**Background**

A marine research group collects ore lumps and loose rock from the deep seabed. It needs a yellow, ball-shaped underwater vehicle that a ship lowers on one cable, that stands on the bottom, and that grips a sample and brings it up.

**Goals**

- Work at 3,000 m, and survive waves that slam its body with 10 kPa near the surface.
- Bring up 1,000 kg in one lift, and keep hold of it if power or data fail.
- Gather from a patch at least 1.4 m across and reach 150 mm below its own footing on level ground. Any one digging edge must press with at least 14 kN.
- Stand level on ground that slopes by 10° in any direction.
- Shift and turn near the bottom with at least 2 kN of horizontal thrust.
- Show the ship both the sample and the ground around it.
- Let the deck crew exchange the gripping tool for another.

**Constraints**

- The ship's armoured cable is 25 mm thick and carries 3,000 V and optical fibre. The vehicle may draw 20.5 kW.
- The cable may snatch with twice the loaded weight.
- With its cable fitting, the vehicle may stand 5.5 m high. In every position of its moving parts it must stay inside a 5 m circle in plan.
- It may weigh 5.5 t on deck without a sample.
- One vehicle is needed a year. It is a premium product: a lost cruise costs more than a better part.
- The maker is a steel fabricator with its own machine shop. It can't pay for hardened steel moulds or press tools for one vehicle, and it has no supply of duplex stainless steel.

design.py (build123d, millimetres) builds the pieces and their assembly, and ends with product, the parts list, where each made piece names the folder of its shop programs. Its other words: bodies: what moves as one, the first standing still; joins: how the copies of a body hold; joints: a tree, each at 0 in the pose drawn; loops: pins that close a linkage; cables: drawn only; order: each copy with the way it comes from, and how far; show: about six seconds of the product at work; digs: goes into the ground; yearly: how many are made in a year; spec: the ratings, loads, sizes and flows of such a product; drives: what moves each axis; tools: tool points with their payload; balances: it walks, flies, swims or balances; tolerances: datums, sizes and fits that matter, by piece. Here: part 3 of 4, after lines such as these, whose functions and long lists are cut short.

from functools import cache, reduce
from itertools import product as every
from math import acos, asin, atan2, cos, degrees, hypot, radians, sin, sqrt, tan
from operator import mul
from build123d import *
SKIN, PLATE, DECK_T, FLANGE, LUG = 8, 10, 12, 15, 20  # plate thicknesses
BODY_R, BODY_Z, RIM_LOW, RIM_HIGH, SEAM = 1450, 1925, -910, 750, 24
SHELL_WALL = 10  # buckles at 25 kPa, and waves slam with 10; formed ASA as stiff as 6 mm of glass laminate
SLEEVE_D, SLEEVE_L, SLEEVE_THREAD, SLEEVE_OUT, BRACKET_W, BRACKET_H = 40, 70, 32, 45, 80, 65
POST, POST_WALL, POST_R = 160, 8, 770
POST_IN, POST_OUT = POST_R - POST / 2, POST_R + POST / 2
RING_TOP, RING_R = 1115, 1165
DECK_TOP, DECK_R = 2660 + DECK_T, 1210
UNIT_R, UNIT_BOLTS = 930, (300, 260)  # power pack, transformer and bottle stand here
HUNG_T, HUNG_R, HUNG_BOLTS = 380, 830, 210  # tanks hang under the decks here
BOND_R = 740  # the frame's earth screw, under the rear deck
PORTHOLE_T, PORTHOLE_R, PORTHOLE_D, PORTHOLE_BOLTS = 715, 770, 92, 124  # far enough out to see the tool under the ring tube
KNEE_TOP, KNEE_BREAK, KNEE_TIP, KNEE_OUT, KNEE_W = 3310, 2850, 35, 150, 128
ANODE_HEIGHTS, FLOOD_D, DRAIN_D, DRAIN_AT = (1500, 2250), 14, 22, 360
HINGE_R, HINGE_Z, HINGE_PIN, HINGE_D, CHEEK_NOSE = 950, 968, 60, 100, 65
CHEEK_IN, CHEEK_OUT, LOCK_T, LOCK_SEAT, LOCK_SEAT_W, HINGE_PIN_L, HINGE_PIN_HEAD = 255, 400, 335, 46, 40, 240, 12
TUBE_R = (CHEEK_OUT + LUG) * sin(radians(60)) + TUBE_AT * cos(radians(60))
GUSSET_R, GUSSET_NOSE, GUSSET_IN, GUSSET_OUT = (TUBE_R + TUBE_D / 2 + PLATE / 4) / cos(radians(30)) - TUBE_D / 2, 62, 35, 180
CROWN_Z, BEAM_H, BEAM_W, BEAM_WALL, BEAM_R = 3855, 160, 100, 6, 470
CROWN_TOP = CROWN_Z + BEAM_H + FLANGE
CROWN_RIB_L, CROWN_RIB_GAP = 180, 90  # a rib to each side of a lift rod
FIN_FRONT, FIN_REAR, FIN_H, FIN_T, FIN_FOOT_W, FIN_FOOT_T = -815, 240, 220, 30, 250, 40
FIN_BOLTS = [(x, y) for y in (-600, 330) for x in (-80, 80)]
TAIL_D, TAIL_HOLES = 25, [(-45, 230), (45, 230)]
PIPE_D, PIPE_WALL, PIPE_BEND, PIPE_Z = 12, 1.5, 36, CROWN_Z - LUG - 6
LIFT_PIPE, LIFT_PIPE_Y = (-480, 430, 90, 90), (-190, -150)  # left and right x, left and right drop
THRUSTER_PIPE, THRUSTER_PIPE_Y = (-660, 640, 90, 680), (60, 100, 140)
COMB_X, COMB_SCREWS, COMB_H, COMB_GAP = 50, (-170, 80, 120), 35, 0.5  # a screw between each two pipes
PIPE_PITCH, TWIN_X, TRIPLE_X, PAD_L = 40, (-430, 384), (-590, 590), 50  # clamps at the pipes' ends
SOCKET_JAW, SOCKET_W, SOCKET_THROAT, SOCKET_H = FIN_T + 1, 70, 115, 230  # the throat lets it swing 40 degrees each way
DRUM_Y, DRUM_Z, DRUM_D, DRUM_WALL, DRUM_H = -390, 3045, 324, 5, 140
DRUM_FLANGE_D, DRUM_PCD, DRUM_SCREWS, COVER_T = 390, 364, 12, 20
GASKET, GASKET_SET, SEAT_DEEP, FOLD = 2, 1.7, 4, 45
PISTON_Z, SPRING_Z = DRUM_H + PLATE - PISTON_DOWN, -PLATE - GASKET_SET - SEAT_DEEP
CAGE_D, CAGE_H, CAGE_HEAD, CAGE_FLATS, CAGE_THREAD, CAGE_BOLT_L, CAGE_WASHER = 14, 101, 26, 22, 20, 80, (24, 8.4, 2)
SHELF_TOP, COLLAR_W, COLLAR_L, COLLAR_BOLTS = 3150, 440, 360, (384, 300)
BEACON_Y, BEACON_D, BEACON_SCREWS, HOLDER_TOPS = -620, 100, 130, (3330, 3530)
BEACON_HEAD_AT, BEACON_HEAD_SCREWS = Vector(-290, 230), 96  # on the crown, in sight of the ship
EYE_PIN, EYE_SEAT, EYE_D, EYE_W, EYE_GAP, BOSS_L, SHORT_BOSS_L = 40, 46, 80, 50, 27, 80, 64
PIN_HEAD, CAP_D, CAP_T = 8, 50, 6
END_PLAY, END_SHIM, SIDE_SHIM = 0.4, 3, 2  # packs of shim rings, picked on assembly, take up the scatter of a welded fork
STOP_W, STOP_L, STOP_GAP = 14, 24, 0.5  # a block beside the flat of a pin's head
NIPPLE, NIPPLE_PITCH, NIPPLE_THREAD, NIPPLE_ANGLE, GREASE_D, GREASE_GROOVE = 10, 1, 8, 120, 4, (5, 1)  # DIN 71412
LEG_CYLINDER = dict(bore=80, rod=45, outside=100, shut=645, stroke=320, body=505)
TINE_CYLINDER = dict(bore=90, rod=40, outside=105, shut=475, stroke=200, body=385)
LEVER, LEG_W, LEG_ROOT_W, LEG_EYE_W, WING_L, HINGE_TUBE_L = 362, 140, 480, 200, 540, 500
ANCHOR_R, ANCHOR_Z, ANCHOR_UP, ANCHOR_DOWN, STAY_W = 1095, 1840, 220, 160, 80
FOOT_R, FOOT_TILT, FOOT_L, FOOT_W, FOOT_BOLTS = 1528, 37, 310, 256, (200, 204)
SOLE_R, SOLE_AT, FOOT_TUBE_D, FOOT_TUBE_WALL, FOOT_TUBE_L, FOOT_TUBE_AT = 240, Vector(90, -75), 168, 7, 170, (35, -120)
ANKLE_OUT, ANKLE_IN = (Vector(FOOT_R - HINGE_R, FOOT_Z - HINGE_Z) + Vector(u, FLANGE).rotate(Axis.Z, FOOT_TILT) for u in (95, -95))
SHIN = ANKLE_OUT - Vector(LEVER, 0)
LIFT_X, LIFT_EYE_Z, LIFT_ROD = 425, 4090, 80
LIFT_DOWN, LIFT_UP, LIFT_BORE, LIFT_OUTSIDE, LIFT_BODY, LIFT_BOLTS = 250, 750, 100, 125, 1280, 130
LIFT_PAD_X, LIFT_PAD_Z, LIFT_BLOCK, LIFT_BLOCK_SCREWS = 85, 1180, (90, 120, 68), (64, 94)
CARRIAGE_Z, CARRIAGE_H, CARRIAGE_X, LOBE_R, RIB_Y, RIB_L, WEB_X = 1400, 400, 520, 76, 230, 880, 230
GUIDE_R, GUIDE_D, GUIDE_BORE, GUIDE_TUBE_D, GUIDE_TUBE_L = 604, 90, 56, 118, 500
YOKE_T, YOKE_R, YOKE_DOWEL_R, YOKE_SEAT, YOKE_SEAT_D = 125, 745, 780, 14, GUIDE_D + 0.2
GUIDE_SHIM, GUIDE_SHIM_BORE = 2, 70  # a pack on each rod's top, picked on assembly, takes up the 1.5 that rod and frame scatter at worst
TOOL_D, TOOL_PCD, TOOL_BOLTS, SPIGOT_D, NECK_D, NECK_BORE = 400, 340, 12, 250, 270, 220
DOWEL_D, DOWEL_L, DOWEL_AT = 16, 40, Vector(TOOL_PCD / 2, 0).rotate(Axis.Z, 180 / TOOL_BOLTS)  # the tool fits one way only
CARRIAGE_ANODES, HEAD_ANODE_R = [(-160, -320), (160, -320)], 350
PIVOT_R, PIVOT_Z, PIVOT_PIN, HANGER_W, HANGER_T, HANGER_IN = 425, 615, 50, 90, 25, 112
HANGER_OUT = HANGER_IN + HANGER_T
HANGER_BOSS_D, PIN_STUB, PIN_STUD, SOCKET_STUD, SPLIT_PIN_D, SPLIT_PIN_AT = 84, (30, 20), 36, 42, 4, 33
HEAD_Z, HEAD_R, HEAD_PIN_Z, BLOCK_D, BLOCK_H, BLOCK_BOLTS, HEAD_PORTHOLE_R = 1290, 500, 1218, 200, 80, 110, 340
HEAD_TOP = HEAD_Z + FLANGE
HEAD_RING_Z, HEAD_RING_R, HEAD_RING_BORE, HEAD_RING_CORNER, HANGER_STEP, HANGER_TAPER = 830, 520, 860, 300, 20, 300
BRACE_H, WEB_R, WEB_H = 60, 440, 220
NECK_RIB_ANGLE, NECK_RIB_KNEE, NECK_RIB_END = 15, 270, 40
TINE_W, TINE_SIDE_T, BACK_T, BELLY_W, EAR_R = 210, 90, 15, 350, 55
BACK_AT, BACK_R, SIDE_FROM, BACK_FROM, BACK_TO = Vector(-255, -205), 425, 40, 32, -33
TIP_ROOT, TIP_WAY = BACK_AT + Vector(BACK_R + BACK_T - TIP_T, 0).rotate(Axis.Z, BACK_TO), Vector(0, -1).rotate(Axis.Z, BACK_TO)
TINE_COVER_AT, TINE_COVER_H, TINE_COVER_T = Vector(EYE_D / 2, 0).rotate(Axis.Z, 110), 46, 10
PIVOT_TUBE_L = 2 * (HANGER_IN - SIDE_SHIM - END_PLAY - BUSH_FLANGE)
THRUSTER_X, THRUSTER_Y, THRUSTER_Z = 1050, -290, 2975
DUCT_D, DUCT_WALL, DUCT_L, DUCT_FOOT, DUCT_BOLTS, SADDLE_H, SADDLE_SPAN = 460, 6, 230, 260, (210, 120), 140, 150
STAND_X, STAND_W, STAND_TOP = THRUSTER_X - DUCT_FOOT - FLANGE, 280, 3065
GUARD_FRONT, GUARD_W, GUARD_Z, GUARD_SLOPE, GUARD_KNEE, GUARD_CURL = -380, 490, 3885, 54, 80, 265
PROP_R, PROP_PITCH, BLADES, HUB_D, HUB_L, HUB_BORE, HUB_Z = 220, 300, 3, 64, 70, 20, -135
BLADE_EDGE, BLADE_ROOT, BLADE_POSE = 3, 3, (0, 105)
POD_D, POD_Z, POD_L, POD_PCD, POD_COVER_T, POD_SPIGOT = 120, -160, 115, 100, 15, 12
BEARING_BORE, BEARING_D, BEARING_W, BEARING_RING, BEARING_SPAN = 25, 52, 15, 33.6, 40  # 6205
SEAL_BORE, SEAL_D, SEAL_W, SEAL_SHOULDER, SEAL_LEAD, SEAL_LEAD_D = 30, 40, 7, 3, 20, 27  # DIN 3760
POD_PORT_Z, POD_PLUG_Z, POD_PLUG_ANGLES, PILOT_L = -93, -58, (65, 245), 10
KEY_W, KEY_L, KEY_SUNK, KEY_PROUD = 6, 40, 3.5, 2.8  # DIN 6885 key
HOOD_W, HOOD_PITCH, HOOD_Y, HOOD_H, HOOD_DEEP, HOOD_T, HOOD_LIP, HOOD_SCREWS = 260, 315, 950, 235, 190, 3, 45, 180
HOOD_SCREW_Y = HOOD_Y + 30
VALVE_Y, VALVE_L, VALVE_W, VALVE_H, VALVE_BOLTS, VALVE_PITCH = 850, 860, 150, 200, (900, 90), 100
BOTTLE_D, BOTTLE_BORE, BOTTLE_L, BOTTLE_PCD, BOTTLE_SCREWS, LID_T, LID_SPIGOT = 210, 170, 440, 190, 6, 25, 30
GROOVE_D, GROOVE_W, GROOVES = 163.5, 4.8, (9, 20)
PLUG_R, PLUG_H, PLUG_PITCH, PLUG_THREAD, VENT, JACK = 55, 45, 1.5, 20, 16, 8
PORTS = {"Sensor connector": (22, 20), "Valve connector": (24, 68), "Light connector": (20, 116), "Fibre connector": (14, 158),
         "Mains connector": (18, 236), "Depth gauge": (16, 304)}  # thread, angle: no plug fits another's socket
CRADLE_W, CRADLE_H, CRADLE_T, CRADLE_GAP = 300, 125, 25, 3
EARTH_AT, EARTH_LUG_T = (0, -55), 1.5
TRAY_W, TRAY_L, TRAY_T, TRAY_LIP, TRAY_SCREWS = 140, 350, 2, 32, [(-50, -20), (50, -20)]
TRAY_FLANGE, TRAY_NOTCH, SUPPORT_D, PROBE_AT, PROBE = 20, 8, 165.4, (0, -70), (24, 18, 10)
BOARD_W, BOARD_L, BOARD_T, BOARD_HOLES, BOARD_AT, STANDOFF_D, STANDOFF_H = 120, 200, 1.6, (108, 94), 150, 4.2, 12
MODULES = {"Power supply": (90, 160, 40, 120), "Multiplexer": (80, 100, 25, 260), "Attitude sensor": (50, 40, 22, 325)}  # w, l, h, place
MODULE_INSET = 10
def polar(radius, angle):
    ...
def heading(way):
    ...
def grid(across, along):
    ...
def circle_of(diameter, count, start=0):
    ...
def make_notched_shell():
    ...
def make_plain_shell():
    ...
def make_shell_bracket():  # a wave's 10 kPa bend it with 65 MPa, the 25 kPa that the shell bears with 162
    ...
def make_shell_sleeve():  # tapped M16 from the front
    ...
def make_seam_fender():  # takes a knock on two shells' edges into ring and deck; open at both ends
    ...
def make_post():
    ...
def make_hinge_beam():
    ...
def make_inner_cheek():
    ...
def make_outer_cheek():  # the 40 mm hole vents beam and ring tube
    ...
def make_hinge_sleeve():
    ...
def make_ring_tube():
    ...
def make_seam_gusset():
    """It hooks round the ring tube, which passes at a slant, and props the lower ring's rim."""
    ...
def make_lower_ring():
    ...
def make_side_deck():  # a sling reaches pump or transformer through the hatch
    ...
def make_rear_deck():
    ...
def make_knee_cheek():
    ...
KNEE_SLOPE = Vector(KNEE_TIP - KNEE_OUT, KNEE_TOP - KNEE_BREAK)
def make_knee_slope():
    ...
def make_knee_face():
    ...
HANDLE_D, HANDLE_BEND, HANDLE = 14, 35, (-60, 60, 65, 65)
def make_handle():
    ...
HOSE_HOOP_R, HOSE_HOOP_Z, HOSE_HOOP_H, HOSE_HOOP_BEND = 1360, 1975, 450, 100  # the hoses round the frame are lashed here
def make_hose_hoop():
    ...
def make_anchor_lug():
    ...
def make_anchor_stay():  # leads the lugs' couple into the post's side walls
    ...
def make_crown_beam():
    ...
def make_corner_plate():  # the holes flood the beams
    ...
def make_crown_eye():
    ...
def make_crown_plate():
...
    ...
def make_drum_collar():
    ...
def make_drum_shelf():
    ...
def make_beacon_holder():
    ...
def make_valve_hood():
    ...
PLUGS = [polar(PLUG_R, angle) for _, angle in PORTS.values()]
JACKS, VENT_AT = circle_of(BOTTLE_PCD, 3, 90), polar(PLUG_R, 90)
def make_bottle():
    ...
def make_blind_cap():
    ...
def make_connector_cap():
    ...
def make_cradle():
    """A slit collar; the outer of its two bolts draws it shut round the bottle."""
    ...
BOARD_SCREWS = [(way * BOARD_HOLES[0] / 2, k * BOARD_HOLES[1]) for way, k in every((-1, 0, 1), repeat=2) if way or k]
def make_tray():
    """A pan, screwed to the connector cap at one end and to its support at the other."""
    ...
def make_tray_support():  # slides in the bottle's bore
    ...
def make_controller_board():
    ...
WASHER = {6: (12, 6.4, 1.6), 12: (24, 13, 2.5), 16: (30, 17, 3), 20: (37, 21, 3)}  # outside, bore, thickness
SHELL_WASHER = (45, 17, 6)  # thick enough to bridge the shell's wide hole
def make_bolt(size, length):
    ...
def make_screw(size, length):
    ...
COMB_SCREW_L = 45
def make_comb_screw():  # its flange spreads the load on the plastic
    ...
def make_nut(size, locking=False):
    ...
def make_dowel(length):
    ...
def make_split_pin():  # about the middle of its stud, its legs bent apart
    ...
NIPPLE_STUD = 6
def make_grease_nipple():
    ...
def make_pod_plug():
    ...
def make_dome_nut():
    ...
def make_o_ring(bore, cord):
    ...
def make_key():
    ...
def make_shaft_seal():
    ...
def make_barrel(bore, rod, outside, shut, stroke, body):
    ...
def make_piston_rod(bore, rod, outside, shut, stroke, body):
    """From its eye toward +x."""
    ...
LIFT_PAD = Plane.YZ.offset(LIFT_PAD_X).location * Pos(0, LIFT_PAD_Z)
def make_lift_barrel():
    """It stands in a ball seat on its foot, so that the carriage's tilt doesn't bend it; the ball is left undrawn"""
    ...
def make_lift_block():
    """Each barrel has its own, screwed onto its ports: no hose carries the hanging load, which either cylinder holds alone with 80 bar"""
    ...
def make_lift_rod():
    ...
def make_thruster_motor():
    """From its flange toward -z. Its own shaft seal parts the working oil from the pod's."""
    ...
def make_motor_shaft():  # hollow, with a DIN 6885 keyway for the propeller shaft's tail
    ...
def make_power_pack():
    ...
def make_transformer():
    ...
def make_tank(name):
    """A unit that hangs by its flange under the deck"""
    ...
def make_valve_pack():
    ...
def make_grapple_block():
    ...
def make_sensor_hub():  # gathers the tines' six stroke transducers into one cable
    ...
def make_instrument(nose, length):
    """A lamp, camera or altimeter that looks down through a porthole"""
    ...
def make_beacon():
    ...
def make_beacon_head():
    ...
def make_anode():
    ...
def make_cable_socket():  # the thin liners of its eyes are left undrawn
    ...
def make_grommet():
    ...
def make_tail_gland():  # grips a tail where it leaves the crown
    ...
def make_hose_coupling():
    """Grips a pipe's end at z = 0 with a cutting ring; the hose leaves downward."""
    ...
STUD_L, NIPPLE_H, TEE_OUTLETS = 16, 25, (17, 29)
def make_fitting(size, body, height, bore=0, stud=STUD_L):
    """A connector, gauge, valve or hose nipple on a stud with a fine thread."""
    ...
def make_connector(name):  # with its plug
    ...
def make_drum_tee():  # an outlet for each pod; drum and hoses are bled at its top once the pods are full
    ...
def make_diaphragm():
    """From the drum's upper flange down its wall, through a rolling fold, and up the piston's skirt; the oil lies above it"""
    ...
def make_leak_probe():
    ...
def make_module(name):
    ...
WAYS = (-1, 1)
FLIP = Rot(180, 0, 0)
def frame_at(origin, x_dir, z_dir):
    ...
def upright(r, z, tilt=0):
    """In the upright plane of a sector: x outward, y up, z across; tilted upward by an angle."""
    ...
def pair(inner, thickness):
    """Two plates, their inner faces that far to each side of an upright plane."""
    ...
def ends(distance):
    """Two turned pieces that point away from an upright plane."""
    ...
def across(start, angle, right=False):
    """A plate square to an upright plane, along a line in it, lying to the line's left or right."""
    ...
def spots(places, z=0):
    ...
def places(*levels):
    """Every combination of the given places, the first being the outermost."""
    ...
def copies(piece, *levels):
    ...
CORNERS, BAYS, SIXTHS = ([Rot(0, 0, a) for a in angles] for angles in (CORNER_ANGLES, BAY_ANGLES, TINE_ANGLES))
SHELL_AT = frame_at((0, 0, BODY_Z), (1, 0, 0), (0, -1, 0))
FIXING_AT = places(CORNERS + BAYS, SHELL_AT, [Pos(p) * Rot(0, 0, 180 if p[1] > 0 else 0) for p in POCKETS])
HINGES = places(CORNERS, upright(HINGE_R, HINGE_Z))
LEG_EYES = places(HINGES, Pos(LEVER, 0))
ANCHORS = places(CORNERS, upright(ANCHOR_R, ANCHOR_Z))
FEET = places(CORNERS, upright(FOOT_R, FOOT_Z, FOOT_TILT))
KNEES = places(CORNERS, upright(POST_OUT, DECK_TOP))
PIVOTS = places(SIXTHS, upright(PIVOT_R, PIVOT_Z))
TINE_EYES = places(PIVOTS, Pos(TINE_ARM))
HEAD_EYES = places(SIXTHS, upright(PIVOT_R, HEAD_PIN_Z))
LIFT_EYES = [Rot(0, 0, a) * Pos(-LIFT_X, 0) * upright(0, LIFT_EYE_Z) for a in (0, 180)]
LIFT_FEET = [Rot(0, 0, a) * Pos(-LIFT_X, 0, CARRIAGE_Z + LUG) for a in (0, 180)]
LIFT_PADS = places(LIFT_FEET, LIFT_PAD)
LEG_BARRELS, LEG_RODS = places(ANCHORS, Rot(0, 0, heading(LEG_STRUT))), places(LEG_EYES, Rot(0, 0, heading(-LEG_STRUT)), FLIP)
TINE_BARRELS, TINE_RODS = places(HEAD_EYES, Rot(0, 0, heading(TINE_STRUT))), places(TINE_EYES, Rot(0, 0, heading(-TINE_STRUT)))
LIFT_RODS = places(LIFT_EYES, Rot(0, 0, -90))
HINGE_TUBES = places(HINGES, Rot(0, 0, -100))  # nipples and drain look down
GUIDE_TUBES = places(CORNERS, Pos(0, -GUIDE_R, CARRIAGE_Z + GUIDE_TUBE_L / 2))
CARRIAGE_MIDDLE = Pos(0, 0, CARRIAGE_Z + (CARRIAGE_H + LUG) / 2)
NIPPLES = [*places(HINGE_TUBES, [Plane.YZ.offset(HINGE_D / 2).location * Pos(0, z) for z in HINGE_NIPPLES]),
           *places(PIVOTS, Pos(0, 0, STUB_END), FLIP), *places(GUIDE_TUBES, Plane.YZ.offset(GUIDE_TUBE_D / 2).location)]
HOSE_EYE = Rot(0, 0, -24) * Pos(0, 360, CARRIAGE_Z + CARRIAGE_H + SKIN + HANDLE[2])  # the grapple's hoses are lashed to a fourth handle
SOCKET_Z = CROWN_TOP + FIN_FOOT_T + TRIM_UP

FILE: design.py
PINNED = [(LEG_EYES, ROD_GRIP), (TINE_EYES + LIFT_EYES, SHORT_GRIP), (ANCHORS, ANCHOR_GRIP), (HEAD_EYES, HANGER_GRIP)]
FIRST_PIN = {"leg": 0, "tine": 3, "lift": 9, "anchor": 11, "head": 14, "pivot": 20}  # in the rows of shims, caps and stops
SHIMS = [eye * Pos(0, 0, grip / 2) for eyes, grip in PINNED for eye in eyes]
CAPS = places(SHIMS, Pos(0, 0, END_SHIM + END_PLAY))
STOPS = [eye * Pos(size / 2 + STOP_GAP, 0, -grip / 2 - PIN_HEAD) for size, sets in ((EYE_PIN, PINNED), (PIVOT_PIN, [(PIVOTS, PIVOT_GRIP)])) for eyes, grip in sets for eye in eyes]
PIVOT_CAPS = places(PIVOTS, Pos(0, 0, PIVOT_GRIP / 2 + END_SHIM + END_PLAY)) + [upright(0, SOCKET_Z) * Pos(0, 0, SOCKET_W / 2 + END_PLAY)]
THRUSTERS = [frame_at((way * THRUSTER_X, THRUSTER_Y, THRUSTER_Z), (way, 0, 0), (0, -1, 0)) for way in WAYS]
ROTORS = [at * Rot(0, 0, angle) for at, angle in zip(THRUSTERS, BLADE_POSE)]
BEARINGS = [Pos(0, 0, COLLAR_Z), Pos(0, 0, COLLAR_Z - BEARING_SPAN - BEARING_W)]
POD_SCREWS = spots(circle_of(POD_PCD, 4, 45), POD_COVER_T)
SEAL_AT = Pos(0, 0, POD_Z + POD_COVER_T - SEAL_SHOULDER - SEAL_W)  # its lip toward the oil
STANDS = [frame_at((way * STAND_X, THRUSTER_Y + DUCT_L / 2, THRUSTER_Z), (0, -way, 0), (-way, 0, 0)) for way in WAYS]
GUARDS = [frame_at((way * THRUSTER_X, GUARD_FRONT + GUARD_W / 2, THRUSTER_Z), (way, 0, 0), (0, -way, 0)) for way in WAYS]
DRUM_AT = Pos(0, DRUM_Y, DRUM_Z)
DRUM_ENDS = [DRUM_AT * FLIP, DRUM_AT * Pos(0, 0, DRUM_H)]
DRUM_PORTS = places(DRUM_ENDS, Pos(0, 0, PLATE + GASKET_SET + COVER_T))
SHELF_AT = Pos(0, DRUM_Y, SHELF_TOP)
YOKES = places([Pos(0, 0, RING_TOP), Pos(0, 0, DECK_TOP)], CORNERS, Rot(0, 0, -90))
UNITS = places(BAYS, Pos(0, -UNIT_R, RING_TOP))
HUNG = places(BAYS, [Pos(way * HUNG_T, -HUNG_R, DECK_TOP - DECK_T) for way in WAYS])
PORTHOLES = places(CORNERS, [Pos(way * PORTHOLE_T, -PORTHOLE_R, RING_TOP) for way in WAYS]) + places(Pos(0, 0, HEAD_TOP), HEAD_PORTHOLES)
LAMP_HOLES, CAMERA_HOLES, ALTIMETER_HOLE = (0, 2, 7, 8), (1, 6), 4  # two lamps light the seabed, two in the head the inside of the grapple
USED_HOLES = sorted((*LAMP_HOLES, *CAMERA_HOLES, ALTIMETER_HOLE))
ANODES = places(CORNERS, [upright(POST_R, z) for z in ANODE_HEIGHTS], ends(POST / 2))
ANODES += spots(HEAD_ANODES, HEAD_TOP) + spots(CARRIAGE_ANODES, CARRIAGE_Z + CARRIAGE_H + SKIN)  # on bare metal
BOTTLE_AT = BAYS[1] * upright(UNIT_R, RING_TOP + CRADLE_H)
LIDS = places(BOTTLE_AT, ends(LID_SPIGOT - BOTTLE_L / 2))
PLUG_AT = places(LIDS[0], spots(PLUGS, -LID_SPIGOT - LID_T), FLIP)
TRAY_TOP = LIDS[0] * frame_at((0, 0, 0), (-1, 0, 0), (0, 1, 0))
TRAY_UNDER = LIDS[0] * frame_at((0, -TRAY_T, 0), (1, 0, 0), (0, -1, 0))
MODULE_AT = {name: side * Pos(0, MODULES[name][3]) for name, side in zip(MODULES, (TRAY_UNDER, TRAY_UNDER, TRAY_TOP))}
BOARD_PLACE = TRAY_TOP * Pos(0, BOARD_AT, STANDOFF_H - TRAY_T)
SUPPORT_AT = LIDS[0] * Pos(0, 0, TRAY_L)
PIPE_ENDS = [Pos(pipe[end], y, PIPE_Z - pipe[2 + end]) for pipe, rows in ((LIFT_PIPE, LIFT_PIPE_Y), (THRUSTER_PIPE, THRUSTER_PIPE_Y)) for y in rows for end in (0, 1)]
TWINS, TRIPLES = ([Pos(x, sum(rows) / len(rows), PIPE_Z) * Rot(0, 0, 180 * (x < 0)) for x in xs] for xs, rows in ((TWIN_X, LIFT_PIPE_Y), (TRIPLE_X, THRUSTER_PIPE_Y)))
COMB_SEATS = spots(every((-COMB_X, COMB_X), COMB_SCREWS), PIPE_Z) + TWINS + places(TRIPLES, [Pos(0, y) for y in row(2)])
DRUM_SEATS = places(DRUM_ENDS, spots(circle_of(DRUM_PCD, DRUM_SCREWS), PLATE + GASKET_SET + COVER_T))
CRADLE_SEATS = places(UNITS[1], spots(grid(*UNIT_BOLTS), 2 * CRADLE_H))
CYLINDER_EYES = [eye for eyes in zip(LEG_BARRELS + TINE_BARRELS, LEG_RODS + TINE_RODS) for eye in eyes] + LIFT_RODS
GROMMETS, GLANDS = spots(TAIL_HOLES, CROWN_TOP + FIN_FOOT_T), places(spots(TAIL_HOLES, CROWN_Z - LUG), FLIP)
CROWN_RIBS = [bay * Pos(way * LIFT_X * sin(radians(30)), 0) * upright(BEAM_R - BEAM_W / 2, CROWN_Z + BEAM_H) for way, bay in zip(WAYS, BAYS[::-2])]
EARTHS = [LIDS[0] * Pos(*EARTH_AT), Pos(0, BOND_R, DECK_TOP - DECK_T) * FLIP]
HOODS = [Pos(k * HOOD_PITCH, 0) for k in (-1, 0, 1)]

if __name__ == "__main__":
    assembly = Compound(children=[
        *copies(make_lower_ring(), CORNERS, Pos(0, 0, RING_TOP - DECK_T)),  # Lower ring
        *copies(make_hinge_beam(), CORNERS, upright(POST_R, RING_TOP - DECK_T - POST / 2)),  # Hinge beam
        *copies(make_inner_cheek(), HINGES, pair(CHEEK_IN, LUG)),  # Inner cheek
        *copies(make_outer_cheek(), HINGES, pair(CHEEK_OUT, LUG)),  # Outer cheek
        *copies(make_hinge_sleeve(), HINGES, ends(CHEEK_IN + LUG)),  # Hinge sleeve
        *copies(make_ring_tube(), BAYS, upright(TUBE_R, HINGE_Z)),  # Ring tube
        *copies(make_seam_gusset(), SIXTHS, upright(GUSSET_R, HINGE_Z), Pos(0, 0, -PLATE / 2)),  # Seam gusset
        *copies(make_post(), CORNERS, Pos(0, -POST_R, RING_TOP)),  # Post
        *copies(make_anchor_lug(), ANCHORS, pair(EYE_GAP, LUG)),  # Anchor lug
        *copies(make_anchor_stay(), ANCHORS, [across((POST_OUT - ANCHOR_R, up), 0) for up in (ANCHOR_UP, -ANCHOR_DOWN - LUG)]),  # Anchor stay
        *copies(make_hose_hoop(), CORNERS, upright(HOSE_HOOP_R, HOSE_HOOP_Z), across((0, 0), 90, right=True)),  # Hose hoop
        *copies(make_side_deck(), BAYS[::2], Pos(0, 0, DECK_TOP - DECK_T)),  # Side deck
        *copies(make_rear_deck(), BAYS[1], Pos(0, 0, DECK_TOP - DECK_T)),  # Rear deck
        *copies(make_knee_cheek(), KNEES, pair(KNEE_W / 2 - SKIN, SKIN)),  # Knee cheek
        *copies(make_knee_face(), KNEES, across((KNEE_OUT, 0), 90, right=True)),  # Knee face
        *copies(make_knee_slope(), KNEES, across((KNEE_OUT, KNEE_BREAK - DECK_TOP), heading(KNEE_SLOPE), right=True)),  # Knee slope
        *copies(make_handle(), places(KNEES, across((KNEE_OUT + SKIN + HANDLE[2], 85), 90, right=True)) + [HOSE_EYE]),  # Handle
        *copies(make_shell_bracket(), FIXING_AT, Pos(0, 0, -SHELL_WALL - SLEEVE_OUT - LUG)),  # Shell bracket
        *copies(make_shell_sleeve(), FIXING_AT, Pos(0, 0, -SHELL_WALL)),  # Shell sleeve
        *copies(make_seam_fender(), SIXTHS, upright(0, BODY_Z)),  # Seam fender
        *copies(make_notched_shell(), CORNERS, SHELL_AT),  # Notched shell
        *copies(make_plain_shell(), BAYS, SHELL_AT),  # Plain shell
        *copies(washer(*SHELL_WASHER), FIXING_AT),  # Shell washer
        *copies(make_bolt(16, 40), FIXING_AT, Pos(0, 0, SHELL_WASHER[2])),  # Shell bolt
        *copies(make_anode(), ANODES),  # Anode
        *copies(make_bolt(8, 25), ANODES, Pos(0, 0, 15)),  # Anode bolt

        *copies(make_crown_beam(), BAYS, upright(BEAM_R, CROWN_Z + BEAM_H / 2)),  # Crown beam
        *copies(make_corner_plate(), CORNERS, upright(POST_OUT, CROWN_Z + BEAM_H / 2), across((0, 0), 90)),  # Corner plate
        *copies(make_crown_eye(), CORNERS, upright(POST_OUT, CROWN_Z + BEAM_H / 2), Pos(0, 0, -LUG / 2)),  # Crown eye
        Pos(0, 0, CROWN_TOP - FLANGE) * make_crown_plate(),  # Crown plate-1
        *copies(make_crown_rib(), CROWN_RIBS, pair(CROWN_RIB_GAP, PLATE)),  # Crown rib
        Pos(0, 0, CROWN_Z - LUG) * make_crown_tie(),  # Crown tie-1
        *copies(make_crown_spacer(), spots(FIN_BOLTS, CROWN_Z)),  # Crown spacer
        *copies(make_lift_lug(), LIFT_EYES, pair(EYE_GAP, LUG)),  # Lift lug
        Pos(0, 0, CROWN_TOP) * make_fin_foot(),  # Fin foot-1
        *copies(make_fin(), upright(0, CROWN_TOP + FIN_FOOT_T), Pos(0, 0, -FIN_T / 2)),  # Fin
        *copies(washer(*WASHER[20]), places(spots(FIN_BOLTS, CROWN_Z - LUG), FLIP) + spots(FIN_BOLTS, CROWN_TOP + FIN_FOOT_T)),  # Fin washer
        *copies(make_bolt(20, 280), spots(FIN_BOLTS, CROWN_Z - LUG - WASHER[20][2]), FLIP),  # Fin bolt
        *copies(make_nut(20, locking=True), spots(FIN_BOLTS, CROWN_TOP + FIN_FOOT_T + WASHER[20][2])),  # Fin nut
        *copies(make_grommet(), GROMMETS),  # Grommet
        *copies(make_tail_gland(), GLANDS),  # Tail gland
        Pos(0, 0, SOCKET_Z) * make_cable_socket(),  # Cable socket-1
        upright(0, SOCKET_Z) * make_socket_pin(),  # Socket pin-1
        PIVOT_CAPS[-1] * Pos(0, 0, SPLIT_PIN_AT) * Plane.YZ.location * make_split_pin(),  # Split pin-1
        *copies(make_lift_pipe(), [Pos(0, y, PIPE_Z) for y in LIFT_PIPE_Y]),  # Lift pipe
        *copies(make_thruster_pipe(), [Pos(0, y, PIPE_Z) for y in THRUSTER_PIPE_Y]),  # Thruster pipe
        *copies(make_hose_coupling(), PIPE_ENDS),  # Hose coupling
        *copies(make_pipe_comb(), upright(0, PIPE_Z), pair(COMB_X - LUG / 2, LUG)),  # Pipe comb
        *copies(make_twin_pad(), TWINS, Pos(0, 0, PIPE_D / 2)),  # Twin pad
        *copies(make_triple_pad(), TRIPLES, Pos(0, 0, PIPE_D / 2)),  # Triple pad
        *copies(make_twin_clamp(), TWINS, upright(0, 0), Pos(0, 0, -LUG / 2)),  # Twin clamp
        *copies(make_triple_clamp(), TRIPLES, upright(0, 0), Pos(0, 0, -LUG / 2)),  # Triple clamp
        *copies(make_comb_screw(), COMB_SEATS, Pos(0, 0, PIPE_D / 2 - COMB_GAP - COMB_H), FLIP),  # Comb screw

        *copies(make_drum_shelf(), SHELF_AT, Pos(0, 0, -LUG)),  # Drum shelf
        SHELF_AT * make_drum_collar(),  # Drum collar-1
        DRUM_AT * make_drum(),  # Drum-1
        *copies(make_drum_flange(), DRUM_ENDS),  # Drum flange
        *copies(make_drum_gasket(), DRUM_ENDS[0], Pos(0, 0, PLATE)),  # Drum gasket
        *copies(make_diaphragm(), DRUM_ENDS[1], Pos(0, 0, PLATE)),  # Diaphragm
        *copies(make_drum_piston(), DRUM_AT, Pos(0, 0, PISTON_Z)),  # Drum piston
        *copies(make_drum_spring(), DRUM_AT, Pos(0, 0, SPRING_Z)),  # Drum spring
        *copies(make_drum_cover(), DRUM_ENDS, Pos(0, 0, PLATE + GASKET_SET)),  # Drum cover
        *copies(washer(*WASHER[6]), DRUM_SEATS),  # Drum washer
        *copies(make_screw(6, 35), DRUM_SEATS, Pos(0, 0, WASHER[6][2])),  # Drum screw
        *copies(make_spring_post(), DRUM_PORTS[0], FLIP),  # Spring post
        *copies(washer(*CAGE_WASHER), DRUM_AT, Pos(0, 0, SPRING_Z + CAGE_H)),  # Cage washer
        *copies(make_bolt(8, CAGE_BOLT_L), DRUM_AT, Pos(0, 0, SPRING_Z + CAGE_H + CAGE_WASHER[2])),  # Cage bolt
        *copies(make_drum_tee(), DRUM_PORTS[1]),  # Drum tee
        *copies(make_bolt(12, 70), SHELF_AT, spots(grid(*COLLAR_BOLTS), PLATE)),  # Collar bolt
        *copies(make_nut(12), SHELF_AT, spots(grid(*COLLAR_BOLTS), -LUG), FLIP),  # Collar nut
        *copies(make_beacon_holder(), [Pos(0, BEACON_Y, z - PLATE) for z in HOLDER_TOPS]),  # Beacon holder
        Pos(0, BEACON_Y, HOLDER_TOPS[1]) * make_beacon(),  # Beacon-1
        *copies(make_screw(8, 50), [Pos(way * BEACON_SCREWS / 2, BEACON_Y, HOLDER_TOPS[1] + 40) for way in WAYS]),  # Beacon screw
        Pos(BEACON_HEAD_AT) * Pos(0, 0, CROWN_TOP) * make_beacon_head(),  # Beacon head-1
        *copies(make_screw(8, 25), Pos(BEACON_HEAD_AT), spots(circle_of(BEACON_HEAD_SCREWS, 2), CROWN_TOP + PLATE)),  # Beacon head screw

        GUARDS[0] * make_left_guard(),  # Left guard-1
        GUARDS[1] * make_right_guard(),  # Right guard-1
        *copies(make_thruster_stand(), STANDS),  # Thruster stand
        *copies(make_stand_rib(), STANDS, frame_at((PLATE / 2, DECK_TOP - THRUSTER_Z, FLANGE), (0, 0, 1), (-1, 0, 0))),  # Stand rib
        *copies(make_duct_foot(), STANDS, Pos(0, 0, -FLANGE)),  # Duct foot
        *copies(make_bolt(12, 30), STANDS, spots(grid(*DUCT_BOLTS), FLANGE)),  # Thruster bolt
        *copies(make_duct(), THRUSTERS, Pos(0, 0, -DUCT_L)),  # Duct
        *copies(make_duct_saddle(), THRUSTERS, Pos(0, 0, -DUCT_L / 2), pair(SADDLE_SPAN / 2, PLATE)),  # Duct saddle
        *copies(make_duct_web(), THRUSTERS, Pos(-DUCT_FOOT, 0, -DUCT_L / 2) * Rot(90, 0, 0), pair(SADDLE_H / 2 - PLATE, PLATE)),  # Duct web
        *copies(make_duct_nub(), [at * Rot(0, 0, a) for at, way in zip(THRUSTERS, WAYS) for a in (0, 90 * way)], frame_at((DUCT_D / 2, -FLANGE / 2, -DUCT_L / 2), (0, 0, 1), (0, 1, 0))),  # Duct nub
        *copies(make_strut(), THRUSTERS, [Rot(0, 0, a) for a in (0, 90, 180, 270)], Pos(0, SKIN / 2, POD_Z - 45) * Rot(90, 0, 0)),  # Strut
        *copies(make_pod(), THRUSTERS, Pos(0, 0, POD_Z)),  # Pod
        *copies(make_pod_cover(), THRUSTERS, Pos(0, 0, POD_Z)),  # Pod cover
        *copies(make_o_ring(POD_GROOVE_D, 2.5), THRUSTERS, [Pos(0, 0, POD_Z - POD_SPIGOT / 2), Pos(0, 0, POD_Z - POD_L + PILOT_L / 2)]),  # Pod O-ring
        *copies(make_shaft_seal(), THRUSTERS, SEAL_AT),  # Shaft seal
        *copies(make_fitting(NIPPLE, 10, NIPPLE_H, bore=4, stud=NIPPLE_STUD), THRUSTERS, Pos(0, 0, POD_Z), POD_PORT),  # Pod nipple
        *copies(make_pod_plug(), THRUSTERS, Pos(0, 0, POD_Z), POD_PLUGS),  # Pod plug
        *copies(washer(BEARING_D, BEARING_RING + 0.1, BEARING_W), THRUSTERS, BEARINGS),  # Bearing outer ring
        *copies(washer(BEARING_RING, BEARING_BORE, BEARING_W), ROTORS, BEARINGS),  # Bearing inner ring
        *copies(make_thruster_motor(), THRUSTERS, Pos(0, 0, POD_Z - POD_L)),  # Thruster motor
        *copies(make_motor_shaft(), ROTORS, Pos(0, 0, POD_Z - POD_L)),  # Motor shaft
        *copies(make_screw(6, 25), THRUSTERS, [Pos(0, 0, POD_Z), Pos(0, 0, POD_Z - POD_L) * FLIP], POD_SCREWS),  # Pod screw
        *copies(make_propeller_shaft(), ROTORS),  # Propeller shaft
        *copies(make_seal_sleeve(), ROTORS, Pos(0, 0, HUB_Z - TRACK_L)),  # Seal sleeve
        *copies(make_o_ring(HUB_BORE, 2), ROTORS, Pos(0, 0, HUB_Z - TRACK_L + 1)),  # Sleeve O-ring
        *copies(make_key(), ROTORS, [Pos(HUB_BORE / 2 - KEY_SUNK, 0, z) for z in (KEY_Z, TAIL_KEY_Z)]),  # Key
        *copies(make_propeller(), ROTORS, Pos(0, 0, KEY_Z)),  # Propeller
        *copies(washer(*WASHER[16]), ROTORS, Pos(0, 0, HUB_Z + HUB_L)),  # Propeller washer
        *copies(make_dome_nut(), ROTORS, Pos(0, 0, HUB_Z + HUB_L + 3)),  # Propeller nut

        *copies(make_hinge_tube(), HINGE_TUBES),  # Hinge tube
        *copies(make_hinge_bush(), HINGE_TUBES, ends(HINGE_TUBE_L / 2)),  # Hinge bush
        *copies(make_hinge_pin(), HINGES, ends(CHEEK_OUT + LUG), FLIP),  # Hinge pin
        *copies(make_bolt(16, 40), HINGES, ends(LOCK_T), Plane.YZ.offset(LOCK_SEAT).location),  # Lock bolt
        *copies(make_leg_side(), HINGES, pair(LEG_W / 2 - SKIN, SKIN)),  # Leg side
        *copies(make_leg_top(), HINGES, across((0, 0), 0)),  # Leg top
        *copies(make_leg_face(), HINGES, across((LEVER, 0), heading(SHIN))),  # Leg face
        *copies(make_leg_back(), HINGES, across((0, 0), heading(ANKLE_IN), right=True)),  # Leg back
        *copies(make_leg_gusset(), HINGES, pair(140, SKIN)),  # Leg gusset
        *copies(make_leg_rib(), HINGES, pair(108, SKIN)),  # Leg rib
        *copies(make_foot_flange(), FEET, [across((0, 0), 0), across((0, 0), 0, right=True)]),  # Foot flange
        *copies(make_toe_plate(), FEET, across((TOE_IN, 0), -90)),  # Toe plate
        *copies(make_sole(), FEET),  # Sole
        *copies(make_foot_web(), FEET, pair(LEG_W / 2 - SKIN, SKIN)),  # Foot web
        *copies(make_foot_tube(), FEET, Pos(*FOOT_TUBE_AT, -FOOT_TUBE_L / 2)),  # Foot tube
        *copies(make_bolt(16, 50), FEET, across((0, 0), 0), spots(grid(*FOOT_BOLTS), FLANGE)),  # Foot bolt
        *copies(make_nut(16), FEET, across((0, 0), 0), spots(grid(*FOOT_BOLTS), -FLANGE), FLIP),  # Foot nut
        *copies(make_barrel(**LEG_CYLINDER), LEG_BARRELS),  # Leg barrel
        *copies(make_piston_rod(**LEG_CYLINDER), LEG_RODS),  # Leg rod

        *copies(make_guide_yoke(), YOKES[:3] + places(YOKES[3:], Pos(0, 0, LUG), FLIP)),  # Guide yoke
        *copies(make_bolt(12, 35), YOKES, [Pos(YOKE_R, way * YOKE_T, LUG) for way in WAYS]),  # Yoke bolt

        *copies(make_dowel(LUG + DECK_T), YOKES, [Pos(YOKE_DOWEL_R, way * YOKE_T, -DECK_T) for way in WAYS]),  # Yoke dowel
        *copies(make_guide_rod(), spots(GUIDES, GUIDE_Z)),  # Guide rod
        *copies(washer(GUIDE_D, GUIDE_SHIM_BORE, GUIDE_SHIM), spots(GUIDES, GUIDE_Z + GUIDE_L)),  # Guide shim
        Pos(0, 0, CARRIAGE_Z) * make_carriage_floor(),  # Carriage floor-1
        Pos(0, 0, CARRIAGE_Z + CARRIAGE_H) * make_carriage_top(),  # Carriage top-1
        *copies(make_carriage_rib(), CARRIAGE_MIDDLE * Rot(90, 0, 0), pair(RIB_Y, SKIN)),  # Carriage rib
        *copies(make_carriage_web(), CARRIAGE_MIDDLE * Plane.YZ.location, pair(WEB_X, SKIN)),  # Carriage web
        *copies(make_guide_tube(), GUIDE_TUBES),  # Guide tube
        *copies(make_guide_bush(), GUIDE_TUBES, ends(GUIDE_TUBE_L / 2)),  # Guide bush
        *copies(make_lift_barrel(), LIFT_FEET),  # Lift barrel
        *copies(make_lift_rod(), LIFT_RODS),  # Lift rod
        *copies(make_bolt(12, 40), LIFT_FEET, spots(grid(LIFT_BOLTS, LIFT_BOLTS), LUG)),  # Lift bolt
        *copies(make_lift_block(), LIFT_PADS),  # Lift block
        *copies(make_screw(8, 80), LIFT_PADS, spots(grid(*LIFT_BLOCK_SCREWS), LIFT_BLOCK[2])),  # Lift block screw

        Pos(0, 0, CARRIAGE_Z - LUG) * make_tool_flange(),  # Tool flange-1
        *copies(make_bolt(20, 40), spots(circle_of(TOOL_PCD, TOOL_BOLTS), CARRIAGE_Z + LUG)),  # Tool bolt
        *copies(make_dowel(DOWEL_L), spots([DOWEL_AT], CARRIAGE_Z - LUG)),  # Tool dowel
        Pos(0, 0, HEAD_TOP) * make_neck(),  # Neck-1
        *copies(make_neck_rib(), SIXTHS, [Rot(0, 0, way * NECK_RIB_ANGLE) for way in WAYS], upright(0, HEAD_TOP), Pos(0, 0, -FLANGE / 2)),  # Neck rib
        Pos(0, 0, HEAD_Z) * make_head_plate(),  # Head plate-1
        *copies(make_hanger(), PIVOTS, pair(HANGER_IN, HANGER_T)),  # Hanger
        Pos(0, 0, HEAD_RING_Z) * make_head_ring(),  # Head ring-1
        *copies(make_hanger_boss(), PIVOTS, pair(HANGER_OUT, PLATE)),  # Hanger boss
        *copies(make_head_lug(), HEAD_EYES, pair(EYE_GAP, LUG)),  # Head lug
        *copies(make_head_rib(), SIXTHS, upright(PIVOT_R + LUG / 2, HEAD_TOP), across((0, 0), 90)),  # Head rib
        *copies(make_hanger_brace(), SIXTHS, upright(PIVOT_R + HANGER_W / 2 - 5, HEAD_RING_Z - BRACE_H), across((0, 0), 90)),  # Hanger brace
        *copies(make_hanger_web(), SIXTHS, Rot(0, 0, 30) * upright(WEB_R, HEAD_RING_Z + LUG), across((0, 0), 90, right=True)),  # Hanger web
        Pos(0, 0, HEAD_Z) * make_grapple_block(),  # Grapple block-1
        *copies(make_bolt(12, 100), spots(grid(BLOCK_BOLTS, BLOCK_BOLTS), HEAD_Z - BLOCK_H), FLIP),  # Block bolt
        Pos(0, 0, HEAD_Z - BLOCK_H) * FLIP * make_sensor_hub(),  # Sensor hub-1
        *copies(make_tine_side(), PIVOTS, pair(TINE_SIDE_T - PLATE, PLATE)),  # Tine side
        *copies(make_tine_cheek(), PIVOTS, pair(EYE_GAP + 5, PLATE)),  # Tine cheek
        *copies(make_tine_cover(), PIVOTS, across(TINE_COVER_AT, 90)),  # Tine cover
        *copies(make_tine_back(), PIVOTS),  # Tine back
        *copies(make_tine_belly(), PIVOTS),  # Tine belly
        *copies(make_tine_tip(), PIVOTS, frame_at(TIP_ROOT, TIP_WAY, polar(1, BACK_TO))),  # Tine tip
        *copies(make_pivot_tube(), PIVOTS),  # Pivot tube
        *copies(make_tine_bush(), PIVOTS, ends(PIVOT_TUBE_L / 2)),  # Tine bush
        *copies(make_tine_pin(), PIVOTS),  # Tine pin
        *copies(washer(PIVOT_PIN + 12, PIVOT_PIN + 0.1, SIDE_SHIM), PIVOTS, pair(HANGER_IN - SIDE_SHIM, SIDE_SHIM)),  # Tine shim
        *copies(washer(PIVOT_PIN + 12, PIVOT_PIN + 0.1, END_SHIM), PIVOTS, Pos(0, 0, PIVOT_GRIP / 2)),  # Pivot shim
        *copies(make_pivot_cap(), PIVOT_CAPS),  # Pivot cap
        *copies(make_nut(20, locking=True), PIVOT_CAPS, Pos(0, 0, CAP_T)),  # Pivot nut
        *copies(make_barrel(**TINE_CYLINDER), TINE_BARRELS),  # Tine barrel
        *copies(make_piston_rod(**TINE_CYLINDER), TINE_RODS),  # Tine rod

        *copies(make_eye_boss(), LEG_EYES, ends(EYE_GAP)),  # Eye boss
        *copies(make_short_boss(), TINE_EYES + LIFT_EYES, ends(EYE_GAP)),  # Short boss
        *copies(make_eye_bush(), CYLINDER_EYES, Rot(0, 0, NIPPLE_ANGLE)),  # Eye bush
        *copies(make_rod_pin(), LEG_EYES),  # Rod pin
        *copies(make_short_pin(), TINE_EYES + LIFT_EYES),  # Short pin
        *copies(make_anchor_pin(), ANCHORS),  # Anchor pin
        *copies(make_head_pin(), HEAD_EYES),  # Head pin
        *copies(washer(EYE_PIN + 10, EYE_PIN + 0.1, END_SHIM), SHIMS),  # Pin shim
        *copies(make_pin_cap(), CAPS),  # Pin cap
        *copies(make_bolt(12, 25), CAPS, Pos(0, 0, CAP_T)),  # Cap bolt
        *copies(make_pin_stop(), STOPS),  # Pin stop
        *copies(make_grease_nipple(), NIPPLES),  # Grease nipple

        UNITS[0] * make_power_pack(),  # Power pack-1
        *copies(make_bolt(12, 35), UNITS[0], spots(grid(*UNIT_BOLTS), LUG)),  # Pack bolt
        UNITS[2] * make_transformer(),  # Transformer-1
        *copies(make_bolt(12, 35), UNITS[2], spots(grid(*UNIT_BOLTS), LUG)),  # Transformer bolt
        HUNG[0] * make_tank("Reservoir"),  # Reservoir-1
        HUNG[1] * make_tank("Filter"),  # Filter-1
        *copies(make_tank("Junction box"), HUNG[2:4]),  # Junction box
        *copies(make_tank("Compensator"), HUNG[4:]),  # Compensator
        *copies(make_bolt(10, 25), HUNG, spots(grid(HUNG_BOLTS, HUNG_BOLTS), -FLANGE), FLIP),  # Tank bolt
        Pos(0, VALVE_Y, DECK_TOP) * make_valve_pack(),  # Valve pack-1
        *copies(make_bolt(10, 30), Pos(0, VALVE_Y, DECK_TOP), spots(grid(*VALVE_BOLTS), LUG)),  # Valve bolt
        *copies(make_valve_hood(), HOODS, upright(-HOOD_Y, DECK_TOP)),  # Valve hood
        *copies(make_screw(8, 12), HOODS, [Pos(way * HOOD_SCREWS / 2, HOOD_SCREW_Y, DECK_TOP + HOOD_T) for way in WAYS]),  # Hood screw
        *copies(make_instrument(86, 80), [PORTHOLES[k] for k in LAMP_HOLES]),  # Lamp
        *copies(make_instrument(76, 100), [PORTHOLES[k] for k in CAMERA_HOLES]),  # Camera
        PORTHOLES[ALTIMETER_HOLE] * make_instrument(60, 90),  # Altimeter-1
        *copies(make_screw(8, 20), [PORTHOLES[k] for k in USED_HOLES], [Pos(way * PORTHOLE_BOLTS / 2, 0, PLATE) for way in WAYS]),  # Instrument screw

        BOTTLE_AT * make_bottle(),  # Bottle-1
        LIDS[0] * make_connector_cap(),  # Connector cap-1
        LIDS[1] * make_blind_cap(),  # Blind cap-1
        *copies(make_o_ring(163, 4), LIDS, [Pos(0, 0, -z) for z in GROOVES]),  # Bottle O-ring
        *copies(make_screw(6, 35), LIDS, spots(circle_of(BOTTLE_PCD, BOTTLE_SCREWS), -LID_SPIGOT - LID_T), FLIP),  # Bottle screw
        PLUG_AT[0] * make_connector("Sensor connector"),  # Sensor connector-1
        PLUG_AT[1] * make_connector("Valve connector"),  # Valve connector-1
        PLUG_AT[2] * make_connector("Light connector"),  # Light connector-1
        PLUG_AT[3] * make_connector("Fibre connector"),  # Fibre connector-1
        PLUG_AT[4] * make_connector("Mains connector"),  # Mains connector-1
        PLUG_AT[5] * make_fitting(PORTS["Depth gauge"][0], 20, 60),  # Depth gauge-1
        *copies(make_fitting(VENT, 20, 22), LIDS[1], spots([VENT_AT], -LID_SPIGOT - LID_T), FLIP),  # Vent valve
        *copies(make_cradle(), BOTTLE_AT, pair((UNIT_BOLTS[0] - CRADLE_T) / 2, CRADLE_T)),  # Cradle
        *copies(washer(*WASHER[12]), CRADLE_SEATS),  # Cradle washer
        *copies(make_bolt(12, 270), CRADLE_SEATS, Pos(0, 0, WASHER[12][2])),  # Cradle bolt
        *copies(make_tray(), LIDS[0], Rot(0, -90, 0)),  # Tray
        *copies(make_screw(6, 12), LIDS[0], spots(TRAY_SCREWS, TRAY_T)),  # Tray screw
        SUPPORT_AT * make_tray_support(),  # Tray support-1
        *copies(make_screw(6, 25), SUPPORT_AT, spots(TRAY_SCREWS, PLATE)),  # Support screw
        *copies(make_nut(6, locking=True), SUPPORT_AT, spots(TRAY_SCREWS, -TRAY_T), FLIP),  # Support nut
        SUPPORT_AT * Pos(*PROBE_AT) * FLIP * make_leak_probe(),  # Leak probe-1
        SUPPORT_AT * Pos(*PROBE_AT, -PROBE[2]) * FLIP * make_screw(4, 20),  # Probe screw-1
        *copies(washer(14, 6.4, EARTH_LUG_T), EARTHS),  # Earth lug
        *copies(make_screw(6, 12), EARTHS, Pos(0, 0, EARTH_LUG_T)),  # Earth screw
        MODULE_AT["Power supply"] * make_module("Power supply"),  # Power supply-1
        MODULE_AT["Multiplexer"] * make_module("Multiplexer"),  # Multiplexer-1
        MODULE_AT["Attitude sensor"] * make_module("Attitude sensor"),  # Attitude sensor-1
        *copies(make_screw(4, 10), [at * Pos(way * (MODULES[name][0] / 2 - MODULE_INSET), 0, -TRAY_T) for name, at in MODULE_AT.items() for way in WAYS], FLIP),  # Module screw
        *copies(washer(STANDOFF_D, 3, STANDOFF_H), BOARD_PLACE, spots(BOARD_SCREWS, -STANDOFF_H)),  # Standoff
        BOARD_PLACE * make_controller_board(),  # Controller board-1
        *copies(make_screw(3, 8), BOARD_PLACE, spots(BOARD_SCREWS, BOARD_T)),  # Board screw
    ])


# ---------------------------------------------------------------- pieces
STAINLESS, YELLOW, GREY = "stainless steel 316", "#d9a70c paint", "#3f444a paint"
PIN_STEEL = "alloy steel 42CrMo4"  # quenched and tempered bar, which yields at 650 MPa or more; nickel, grease and the anodes keep the rust off
MADE = [  # material, finish, pieces
    (STAINLESS, "stainless steel", """Lower ring, Hinge beam, Inner cheek, Outer cheek, Hinge sleeve, Ring tube, Post, Anchor lug, Side deck, Rear deck,
        Knee cheek, Knee face, Knee slope, Handle, Shell bracket, Shell sleeve, Crown beam, Corner plate, Crown eye, Crown plate, Crown tie, Crown spacer,
        Lift lug, Lift pipe, Thruster pipe, Drum shelf, Drum collar, Drum, Drum flange, Beacon holder, Left guard, Right guard,
        Thruster stand, Stand rib, Pod cover, Propeller shaft, Hinge tube, Leg side, Leg top, Leg face, Leg back, Leg gusset, Leg rib,
        Foot flange, Toe plate, Sole, Foot web, Foot tube, Guide yoke, Guide rod, Carriage floor, Carriage top, Carriage rib, Guide tube,
        Pivot cap, Eye boss, Short boss, Pin cap, Pin stop, Valve hood, Anchor stay, Hose hoop, Seam fender, Hinge pin,
        Seam gusset, Crown rib, Twin pad, Triple pad, Carriage web, Spring post"""),
    (STAINLESS, GREY, "Fin foot, Fin"),
    (STAINLESS, "chrome", "Seal sleeve"),
    (STAINLESS, YELLOW, "Duct, Duct foot, Duct saddle, Duct web, Duct nub, Strut, Pod, Propeller"),
    (PIN_STEEL, "nickel steel", "Socket pin, Tine pin, Rod pin, Short pin, Anchor pin, Head pin"),
    ("ASA", "#e0c208 plastic", "Notched shell, Plain shell"),
    ("structural steel S355", GREY, """Tool flange, Neck, Neck rib, Head plate, Head lug, Head rib, Head ring, Hanger, Hanger boss, Hanger brace, Hanger web,
        Tine side, Tine cheek, Tine cover, Tine belly, Pivot tube"""),
    ("wear steel 450 HB", GREY, "Tine back, Tine tip"),
    ("phosphor bronze", "bronze", "Hinge bush, Tine bush, Guide bush, Eye bush"),
    ("acetal (POM)", "black plastic", "Drum cover, Cradle, Pipe comb, Twin clamp, Triple clamp, Tray support"),
    ("PA12", "black plastic", "Drum piston"),
    ("rubber NBR", "black rubber", "Drum gasket"),
    (STAINLESS, "stainless steel", "Drum spring"),
    ("titanium grade 2", "titanium", "Bottle, Connector cap, Blind cap"),
    ("aluminium 5052-H32", "aluminium", "Tray"),
    ("FR4", "green plastic", "Controller board"),
]
# All screws are A4-70, set with locking compound; the shell bolts get 20 N m only, the cradle bolts 10, the comb screws 3 and the drum screws 1.4,
# which the plastics bear. The propeller nuts get 40 N m only, which the shaft's thread relief bears.
STANDARD = {
    "Shell bolt": "ISO4017 M16x40", "Anode bolt": "ISO4017 M8x25", "Fin bolt": "ISO4017 M20x280", "Fin nut": "ISO7040 M20", "Fin washer": "ISO7089 M20",
    "Drum screw": "ISO4762 M6x35", "Collar bolt": "ISO4017 M12x70", "Collar nut": "ISO4032 M12", "Beacon screw": "ISO4762 M8x50",
    "Thruster bolt": "ISO4017 M12x30", "Pod screw": "ISO4762 M6x25", "Propeller washer": "ISO7089 M16", "Propeller nut": "DIN1587 M16",
    "Lock bolt": "ISO4017 M16x40", "Foot bolt": "ISO4017 M16x50",
    "Foot nut": "ISO4032 M16", "Yoke bolt": "ISO4017 M12x35", "Yoke dowel": "ISO2338 16x32", "Lift bolt": "ISO4017 M12x40", "Tool bolt": "ISO4017 M20x40",
    "Block bolt": "ISO4017 M12x100", "Pivot nut": "ISO7040 M20", "Cap bolt": "ISO4017 M12x25", "Pack bolt": "ISO4017 M12x35",
    "Transformer bolt": "ISO4017 M12x35", "Tank bolt": "ISO4017 M10x25", "Valve bolt": "ISO4017 M10x30", "Hood screw": "ISO4762 M8x12",
    "Instrument screw": "ISO4762 M8x20", "Bottle screw": "ISO4762 M6x35", "Cradle bolt": "ISO4017 M12x270", "Tray screw": "ISO4762 M6x12",
    "Module screw": "ISO4762 M4x10", "Standoff": "STANDOFF M3x12", "Board screw": "ISO4762 M3x8", "Earth screw": "ISO4762 M6x12",
    "Drum washer": "ISO7089 M6", "Cradle washer": "ISO7089 M12", "Beacon head screw": "ISO4762 M8x25", "Lift block screw": "ISO4762 M8x80",
    "Tool dowel": "ISO2338 16x40", "Support screw": "ISO4762 M6x25", "Support nut": "ISO7040 M6", "Probe screw": "ISO4762 M4x20",
    "Cage bolt": "ISO4017 M8x80",
}


def unit(name, kilograms, finish="stainless steel", material=STAINLESS, **more):
    return {"bought": name, "grams": round(kilograms * 1000), "finish": finish, "material": material, **more}


def module(piece, name, kilograms):
    holes = [way * (MODULES[piece][0] / 2 - MODULE_INSET) for way in WAYS]
    return unit(name, kilograms, "aluminium", "aluminium 6061-T6", threads=[{"male": False, "d": 4, "pitch": 0.7, "from": [x, 0, 0], "to": [x, 0, 10]} for x in holes])


def stud(size, pitch=PLUG_PITCH, length=STUD_L):
    return [{"male": True, "d": size, "pitch": pitch, "from": [0, 0, 0], "to": [0, 0, -length]}]


def connector(piece, kind, kilograms):
    size = PORTS[piece][0]
    return {piece: unit(f"keyed subsea bulkhead connector with plug, {kind}, M{size} x {PLUG_PITCH}", kilograms, threads=stud(size))}


LEG_RAM = "subsea hydraulic cylinder 80/45 x 320, 250 bar, with counterbalance valves 240 bar and stroke transducer"
TINE_RAM = "subsea hydraulic cylinder 90/40 x 200, 250 bar, cushioned, with counterbalance valves 240 bar and stroke transducer"
LIFT_RAM = "subsea hydraulic cylinder 100/80 x 1000, 200 bar, with ball-seated foot and stroke transducer"
MOTOR = "reversible hydraulic motor 20 cm3, 200 bar, with sealed hollow keyed shaft 20 mm and speed pickup"
PAD_THREADS = [{"male": False, "d": 8, "pitch": PITCH[8], "from": at.position, "to": (at * Pos(0, 0, -STUD_L)).position} for at in places(LIFT_PAD, spots(grid(*LIFT_BLOCK_SCREWS)))]
ANODISED = dict(finish="dark grey paint", material="aluminium 6061-T6")
RUBBER = dict(finish="black rubber", material="rubber NBR")
pieces = {name: {"folder": name.lower().replace(" ", "_"), "material": material, "finish": finish}
          for material, finish, names in MADE for name in map(str.strip, names.split(","))}
pieces |= {name: {"bought": size, "material": STAINLESS, "finish": "stainless steel"} for name, size in STANDARD.items()}
pieces |= {f"Bearing {side} ring": {"bought": "BEARING 6205", "material": "bearing steel 100Cr6", "finish": "steel"} for side in ("inner", "outer")}
pieces |= {
    "Pod O-ring": {"bought": "ORING 48x2.5", **RUBBER},
    "Sleeve O-ring": {"bought": "ORING 20x2", **RUBBER},
    "Bottle O-ring": {"bought": "ORING 163x4", **RUBBER},
    "Shell washer": unit("heavy washer DIN 6340 M16, A4", 0.064, YELLOW),
    "Comb screw": unit("hexagon flange screw DIN 6921 M8 x 45, A4", 0.025, threads=[{"male": True, "d": 8, "pitch": PITCH[8], "from": [0, 0, 0], "to": [0, 0, -COMB_SCREW_L]}]),
    "Earth lug": unit("toothed ring terminal M6, tinned", 0.0015, "tin", "copper"),
    "Grommet": unit("flanged cable bush 25 x 20 for 16 mm cable", 0.011, **RUBBER),
    "Tail gland": unit("cable gland M25 x 1.5 with long strain-relief sleeve, for 16 mm cable, A4", 0.19, threads=stud(TAIL_D)),
    "Key": unit("parallel key DIN 6885 A 6 x 6 x 40, A4", 0.011),
    "Shaft seal": unit("rotary shaft seal 30 x 40 x 7, pressure type 5 bar, stainless spring", 0.007, **RUBBER),
    "Diaphragm": unit("rolling diaphragm 314 x 290 x 75, fabric-reinforced", 0.5, **RUBBER),
    "Leg barrel": unit(LEG_RAM, 17), "Leg rod": unit(LEG_RAM, 9),
    "Tine barrel": unit(TINE_RAM, 13.5, GREY), "Tine rod": unit(TINE_RAM, 7),
    "Lift barrel": unit(LIFT_RAM, 58, threads=PAD_THREADS), "Lift rod": unit(LIFT_RAM, 75),
    "Lift block": unit("hydraulic manifold with counterbalance valve 115 bar, pilot 10:1, and pressure-reducing valve 12 bar", 5),
    "Thruster motor": unit(MOTOR, 4.1, YELLOW), "Motor shaft": unit(MOTOR, 0.7),
    "Power pack": unit("oil-filled subsea motor 3000 V 18.5 kW with piston pump 45 l/min, 200 bar", 210, **ANODISED),
    "Transformer": unit("oil-filled subsea transformer 3000 V to 230 V, 2 kVA", 130),
    "Reservoir": unit("spring-loaded oil reservoir 25 l, 18 l of swing at 0.35 to 0.7 bar, with level transducer, filled", 60),
    "Filter": unit("pressure filter 10 micron", 22),
    "Compensator": unit("spring-loaded oil compensator 6 l, 0.5 bar, filled", 20, **ANODISED),
    "Junction box": unit("oil-filled subsea junction box with terminals and fuses", 36),
    "Valve pack": unit("subsea proportional valve pack, 8 stations, coils 24 V 8 W, with relief valve 210 bar and pressure transducer", 70, **ANODISED),
    "Grapple block": unit("hydraulic distributor block, 2 inlets and 12 outlets G3/8, blind mounting hole M16 x 1.5", 18,
                          threads=[{"male": False, "d": 16, "pitch": PLUG_PITCH, "from": [0, 0, -BLOCK_H], "to": [0, 0, PLUG_THREAD - BLOCK_H]}]),
    "Sensor hub": unit("potted subsea junction box for six sensors", 0.6, threads=stud(16), **ANODISED),
    "Lamp": unit("subsea LED flood lamp 24 V 30 W, 120 degrees, dimmable", 1.5, **ANODISED),
    "Camera": unit("subsea colour camera 24 V 6 W, wide-angle 140 degrees", 1.8, **ANODISED),
    "Altimeter": unit("subsea altimeter 200 kHz 24 V 3 W", 1.3, **ANODISED),
    "Beacon": unit("acoustic tracking beacon with its own battery, for a remote head", 6),
    "Beacon head": unit("remote acoustic transducer head", 0.9, **ANODISED),
    "Depth gauge": unit("pressure transducer 400 bar 24 V 0.5 W, M16 x 1.5", 0.15, threads=stud(16)),
    **connector("Sensor connector", "16 ways", 0.22), **connector("Valve connector", "20 ways", 0.26), **connector("Light connector", "12 ways", 0.19),
    **connector("Fibre connector", "one optical fibre", 0.1), **connector("Mains connector", "3 ways 250 V", 0.15),
    "Vent valve": unit("subsea relief and vacuum-test plug, opens at 0.7 bar, M16 x 1.5", 0.08, threads=stud(VENT)),
    "Leak probe": unit("water leak probe, two electrodes", 0.005, "black plastic", "acetal (POM)"),
    "Grease nipple": unit("grease nipple DIN 71412 A M10 x 1, A4", 0.008, threads=stud(NIPPLE, NIPPLE_PITCH, NIPPLE_STUD)),
    "Split pin": unit("split pin ISO 1234 4 x 32, A4", 0.004, set=True),
    "Pin shim": unit("shim washers DIN 988 40 x 50, A4, a pack of 3 mm", 0.017),
    "Pivot shim": unit("shim washers DIN 988 50 x 62, A4, a pack of 3 mm", 0.025),
    "Tine shim": unit("shim washers DIN 988 50 x 62, A4, a pack of 2 mm", 0.017),
    "Guide shim": unit("shim washers DIN 988 70 x 90, A4, a pack of 2 mm", 0.04),
    "Pod nipple": unit("hose nipple M10 x 1, taper thread", 0.03, threads=stud(NIPPLE, NIPPLE_PITCH, NIPPLE_STUD)),
    "Pod plug": unit("hexagon head plug DIN 909 M10 x 1, taper thread, A4", 0.006, threads=stud(NIPPLE, NIPPLE_PITCH, NIPPLE_STUD)),
    "Drum tee": unit("twin hose nipple M16 x 1.5 with face seal and bleed screw", 0.12, threads=stud(16)),
    "Cage washer": unit("large washer ISO 7093 M8, A4", 0.006),
    "Hose coupling": unit("cutting-ring hose coupling 12L, ISO 8434-1", 0.15),
    "Cable socket": unit("resin socket for 25 mm armoured cable, forked, eyes lined with PTFE fabric", 5),
    "Power supply": module("Power supply", "potted power supply 230 V to 24 V 320 W, fused, with constant-current limit", 1.2),
    "Multiplexer": module("Multiplexer", "fibre multiplexer 24 V 5 W, two video channels and RS-485", 0.25),
    "Attitude sensor": module("Attitude sensor", "heading, pitch and roll sensor 5 V 0.15 W", 0.06),
    "Anode": unit("zinc disc anode 125 mm", 2.4, "zinc", "zinc"),
}


# ---------------------------------------------------------------- bodies, joins and order of assembly
def of(name, group=0, count=1):
    """The copies of a piece that belong to one leg, tine or thruster."""
    return [f"{name}-{group * count + k + 1}" for k in range(count)]


def each(name, count):
    return of(name, 0, count)


def point(place, *local):
    return (place * Pos(*local)).position


def way_of(place, *local):
    return point(place, *local) - place.position


ABOVE, BELOW, BEHIND = (0, 0, 1), (0, 0, -1), (0, 1, 0)
CLEAR_WAY, NUTTED = 1400, ("Pivot shim", "Pivot cap", "Pivot nut")
joins = []


def put(names, way=None, travel=CLEAR_WAY, **onto):
    """A step of the order; weld=, press= and so on name the copies that these are joined to, in turn."""
    for how, others in onto.items():
        count = max(len(names), len(others))
        joins.extend([names[k * len(names) // count], others[k * len(others) // count], how] for k in range(count))
    if way is None:
        return {"put": names}
    return {"put": names, "path": way} if isinstance(way, list) else {"put": names, "from": way, "travel": travel}


def put_along(names, seats, travel=CLEAR_WAY, way=1, **onto):
    """Each copy goes in along the z axis of its own place."""
    return [put([name], way_of(seat, 0, 0, way), travel, **{how: [others[k * len(others) // len(names)]] for how, others in onto.items()})
            for k, (name, seat) in enumerate(zip(names, seats))]


def one_by_one(names, way, travel, outward=None):
    """Each copy leaves its seat the same way, and then the frame by a way of its own."""
    if outward is None:
        return [put([name], way, travel) for name in names]
    return [put([name], [Vector(way) * travel, Vector(outward[k * len(outward) // len(names)]) * CLEAR_WAY]) for k, name in enumerate(names)]


def group(name, steps, way, travel=CLEAR_WAY):
    return [{"group": name, "steps": steps}, put(["@" + name], way, travel)]


def members(steps):
    return [name for step in steps for name in (members(step["steps"]) if "group" in step else step["put"]) if name[0] != "@"]


def pinned(pin_name, eye, cap, grip, caps=("Pin shim", "Pin cap", "Cap bolt")):
    side = way_of(eye, 0, 0, 1)
    return [put(pin_name, -side, grip + 10), *[put(of(name, cap), side, 45) for name in caps]]


def stopped(kind, k, onto, way=(1, 0, 0)):
    """A pin's stop is welded on."""
    number = FIRST_PIN[kind] + k
    return put(of("Pin stop", number), way_of(STOPS[number], *way), weld=[onto])
